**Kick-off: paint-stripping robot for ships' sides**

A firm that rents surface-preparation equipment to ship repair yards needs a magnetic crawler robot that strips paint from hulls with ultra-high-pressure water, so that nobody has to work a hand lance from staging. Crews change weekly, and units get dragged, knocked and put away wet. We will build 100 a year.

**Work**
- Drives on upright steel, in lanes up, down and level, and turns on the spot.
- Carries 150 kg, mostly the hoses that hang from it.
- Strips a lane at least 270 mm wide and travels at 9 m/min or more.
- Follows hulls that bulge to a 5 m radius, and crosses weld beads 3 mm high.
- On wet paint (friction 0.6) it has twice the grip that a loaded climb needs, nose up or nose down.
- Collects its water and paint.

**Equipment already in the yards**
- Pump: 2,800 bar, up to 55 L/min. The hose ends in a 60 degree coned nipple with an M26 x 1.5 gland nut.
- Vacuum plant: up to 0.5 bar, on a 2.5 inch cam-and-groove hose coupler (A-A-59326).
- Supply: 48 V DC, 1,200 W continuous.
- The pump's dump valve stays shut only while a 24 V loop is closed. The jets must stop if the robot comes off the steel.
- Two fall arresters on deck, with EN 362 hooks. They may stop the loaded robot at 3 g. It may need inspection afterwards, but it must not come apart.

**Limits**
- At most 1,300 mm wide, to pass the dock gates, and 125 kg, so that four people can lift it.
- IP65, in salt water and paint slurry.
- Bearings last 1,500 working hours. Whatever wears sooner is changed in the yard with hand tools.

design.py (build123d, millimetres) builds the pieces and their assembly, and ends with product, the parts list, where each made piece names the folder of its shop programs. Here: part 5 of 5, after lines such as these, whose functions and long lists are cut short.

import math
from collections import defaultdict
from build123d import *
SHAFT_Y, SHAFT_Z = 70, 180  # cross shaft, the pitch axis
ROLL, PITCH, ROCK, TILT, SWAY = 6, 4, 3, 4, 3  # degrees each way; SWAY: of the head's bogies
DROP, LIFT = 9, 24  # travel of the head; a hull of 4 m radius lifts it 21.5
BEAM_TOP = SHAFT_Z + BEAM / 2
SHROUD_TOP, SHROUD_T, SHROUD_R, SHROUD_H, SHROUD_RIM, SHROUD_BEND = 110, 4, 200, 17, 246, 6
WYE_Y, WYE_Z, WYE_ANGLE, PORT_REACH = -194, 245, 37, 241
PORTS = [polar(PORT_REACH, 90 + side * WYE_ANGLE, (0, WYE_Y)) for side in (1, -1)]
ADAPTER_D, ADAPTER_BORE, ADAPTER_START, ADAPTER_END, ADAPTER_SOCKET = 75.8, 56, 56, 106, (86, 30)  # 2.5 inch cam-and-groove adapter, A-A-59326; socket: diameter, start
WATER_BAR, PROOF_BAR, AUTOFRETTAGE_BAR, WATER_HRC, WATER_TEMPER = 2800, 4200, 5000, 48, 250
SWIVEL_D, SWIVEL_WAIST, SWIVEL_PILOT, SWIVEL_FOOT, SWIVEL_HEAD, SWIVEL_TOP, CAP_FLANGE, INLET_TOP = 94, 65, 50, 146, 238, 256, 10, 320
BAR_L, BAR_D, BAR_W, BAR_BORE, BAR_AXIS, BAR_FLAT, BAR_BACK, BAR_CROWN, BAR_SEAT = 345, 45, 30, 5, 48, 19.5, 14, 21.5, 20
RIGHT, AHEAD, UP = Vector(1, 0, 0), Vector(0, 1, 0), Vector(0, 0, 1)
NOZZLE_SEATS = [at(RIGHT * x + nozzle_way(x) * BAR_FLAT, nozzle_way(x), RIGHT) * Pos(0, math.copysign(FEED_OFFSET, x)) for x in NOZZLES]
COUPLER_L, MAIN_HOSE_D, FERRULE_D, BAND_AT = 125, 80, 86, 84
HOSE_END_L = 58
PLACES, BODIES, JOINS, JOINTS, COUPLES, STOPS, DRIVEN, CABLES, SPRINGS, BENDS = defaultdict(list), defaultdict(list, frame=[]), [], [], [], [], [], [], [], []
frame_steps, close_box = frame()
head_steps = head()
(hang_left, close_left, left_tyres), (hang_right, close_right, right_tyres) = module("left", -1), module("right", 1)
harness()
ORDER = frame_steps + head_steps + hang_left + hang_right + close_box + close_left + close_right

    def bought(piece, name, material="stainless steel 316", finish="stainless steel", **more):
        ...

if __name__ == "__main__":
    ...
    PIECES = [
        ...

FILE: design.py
        bought("End washer", "washer DIN 440 M8, 9 x 28 x 3", grams=13),
    ]

    product = {
        "name": "Magnetic hull-stripping crawler",
        "yearly": 100,
        "pieces": {name: entry for piece in PIECES for name, entry in piece.items()},
        "bodies": dict(BODIES),
        "joins": JOINS,
        "joints": sorted(JOINTS, key=lambda joint: [word not in joint["name"] for word in ("pitch", "roll", "float", "tilt")]),
        "stops": STOPS,
        "couples": COUPLES,
        "springs": SPRINGS,
        "bends": BENDS,
        "drives": DRIVEN,
        "tools": [{"on": "Centre beam-1", "at": [0, SHAFT_Y, BEAM_TOP], "payload_kg": 150}],
        "carries": [{"on": ["Centre beam-1"], "newtons": 1470}],
        "rolls": {"along": list(AHEAD), "wheels": [["left wheels", left_tyres[0]], ["right wheels", right_tyres[0]],
                                                      *[[body, *[name for name in names if name.startswith("Roller-")]] for body, names in BODIES.items() if body.endswith("omni")],
                                                      *[[body, *names] for body, names in BODIES.items() if body.endswith("castor")]]},
        "cables": CABLES,
        "order": ORDER,
        "show": [{"move": {"roll": 500, "spray bar": 2160}, "seconds": 2.5, "steady": True},
                 {"move": {"float": LIFT - 2, "tilt": -2, "front bogie": SWAY, "rear bogie": -SWAY, "spray bar": 2880}, "seconds": 0.8},
                 {"move": {"float": 0, "tilt": 0, "front bogie": 0, "rear bogie": 0, "spray bar": 3600}, "seconds": 0.8},
                 {"move": {"roll": 0, "spray bar": 5760}, "seconds": 2.5, "steady": True}],
        "spec": {"size": [1172, None, None], "grams": 95000, "volts": 48, "watts": 1200, "ip": 65, "mates": [["Swivel cap-1", "M26x1.5"]],
                 "loads": [*[{"in": f"{piece}-1", "bar": WATER_BAR} for piece in ("Swivel cap", "Swivel spindle", "Spray bar")],
                           {"on": "Suction coupler-1", "newtons": 1470, "way": list(RIGHT), "at": [0, WYE_Y - ADAPTER_START - COUPLER_L, WYE_Z]}],
                 "flows": [{"of": "water", "bar": WATER_BAR, "in": [0, 0, INLET_TOP + HOSE_END_L - 3], "out": list((Pos(0, 0, BAR_AXIS) * NOZZLE_SEATS[0] * Pos(0, 0, 6)).position), "bore": 1.5},
                           {"of": "air", "bar": 0.3, "in": [*PORTS[0], SHROUD_TOP + 5], "out": [0, WYE_Y - ADAPTER_START - COUPLER_L + 5, WYE_Z], "bore": 50}]},
    }
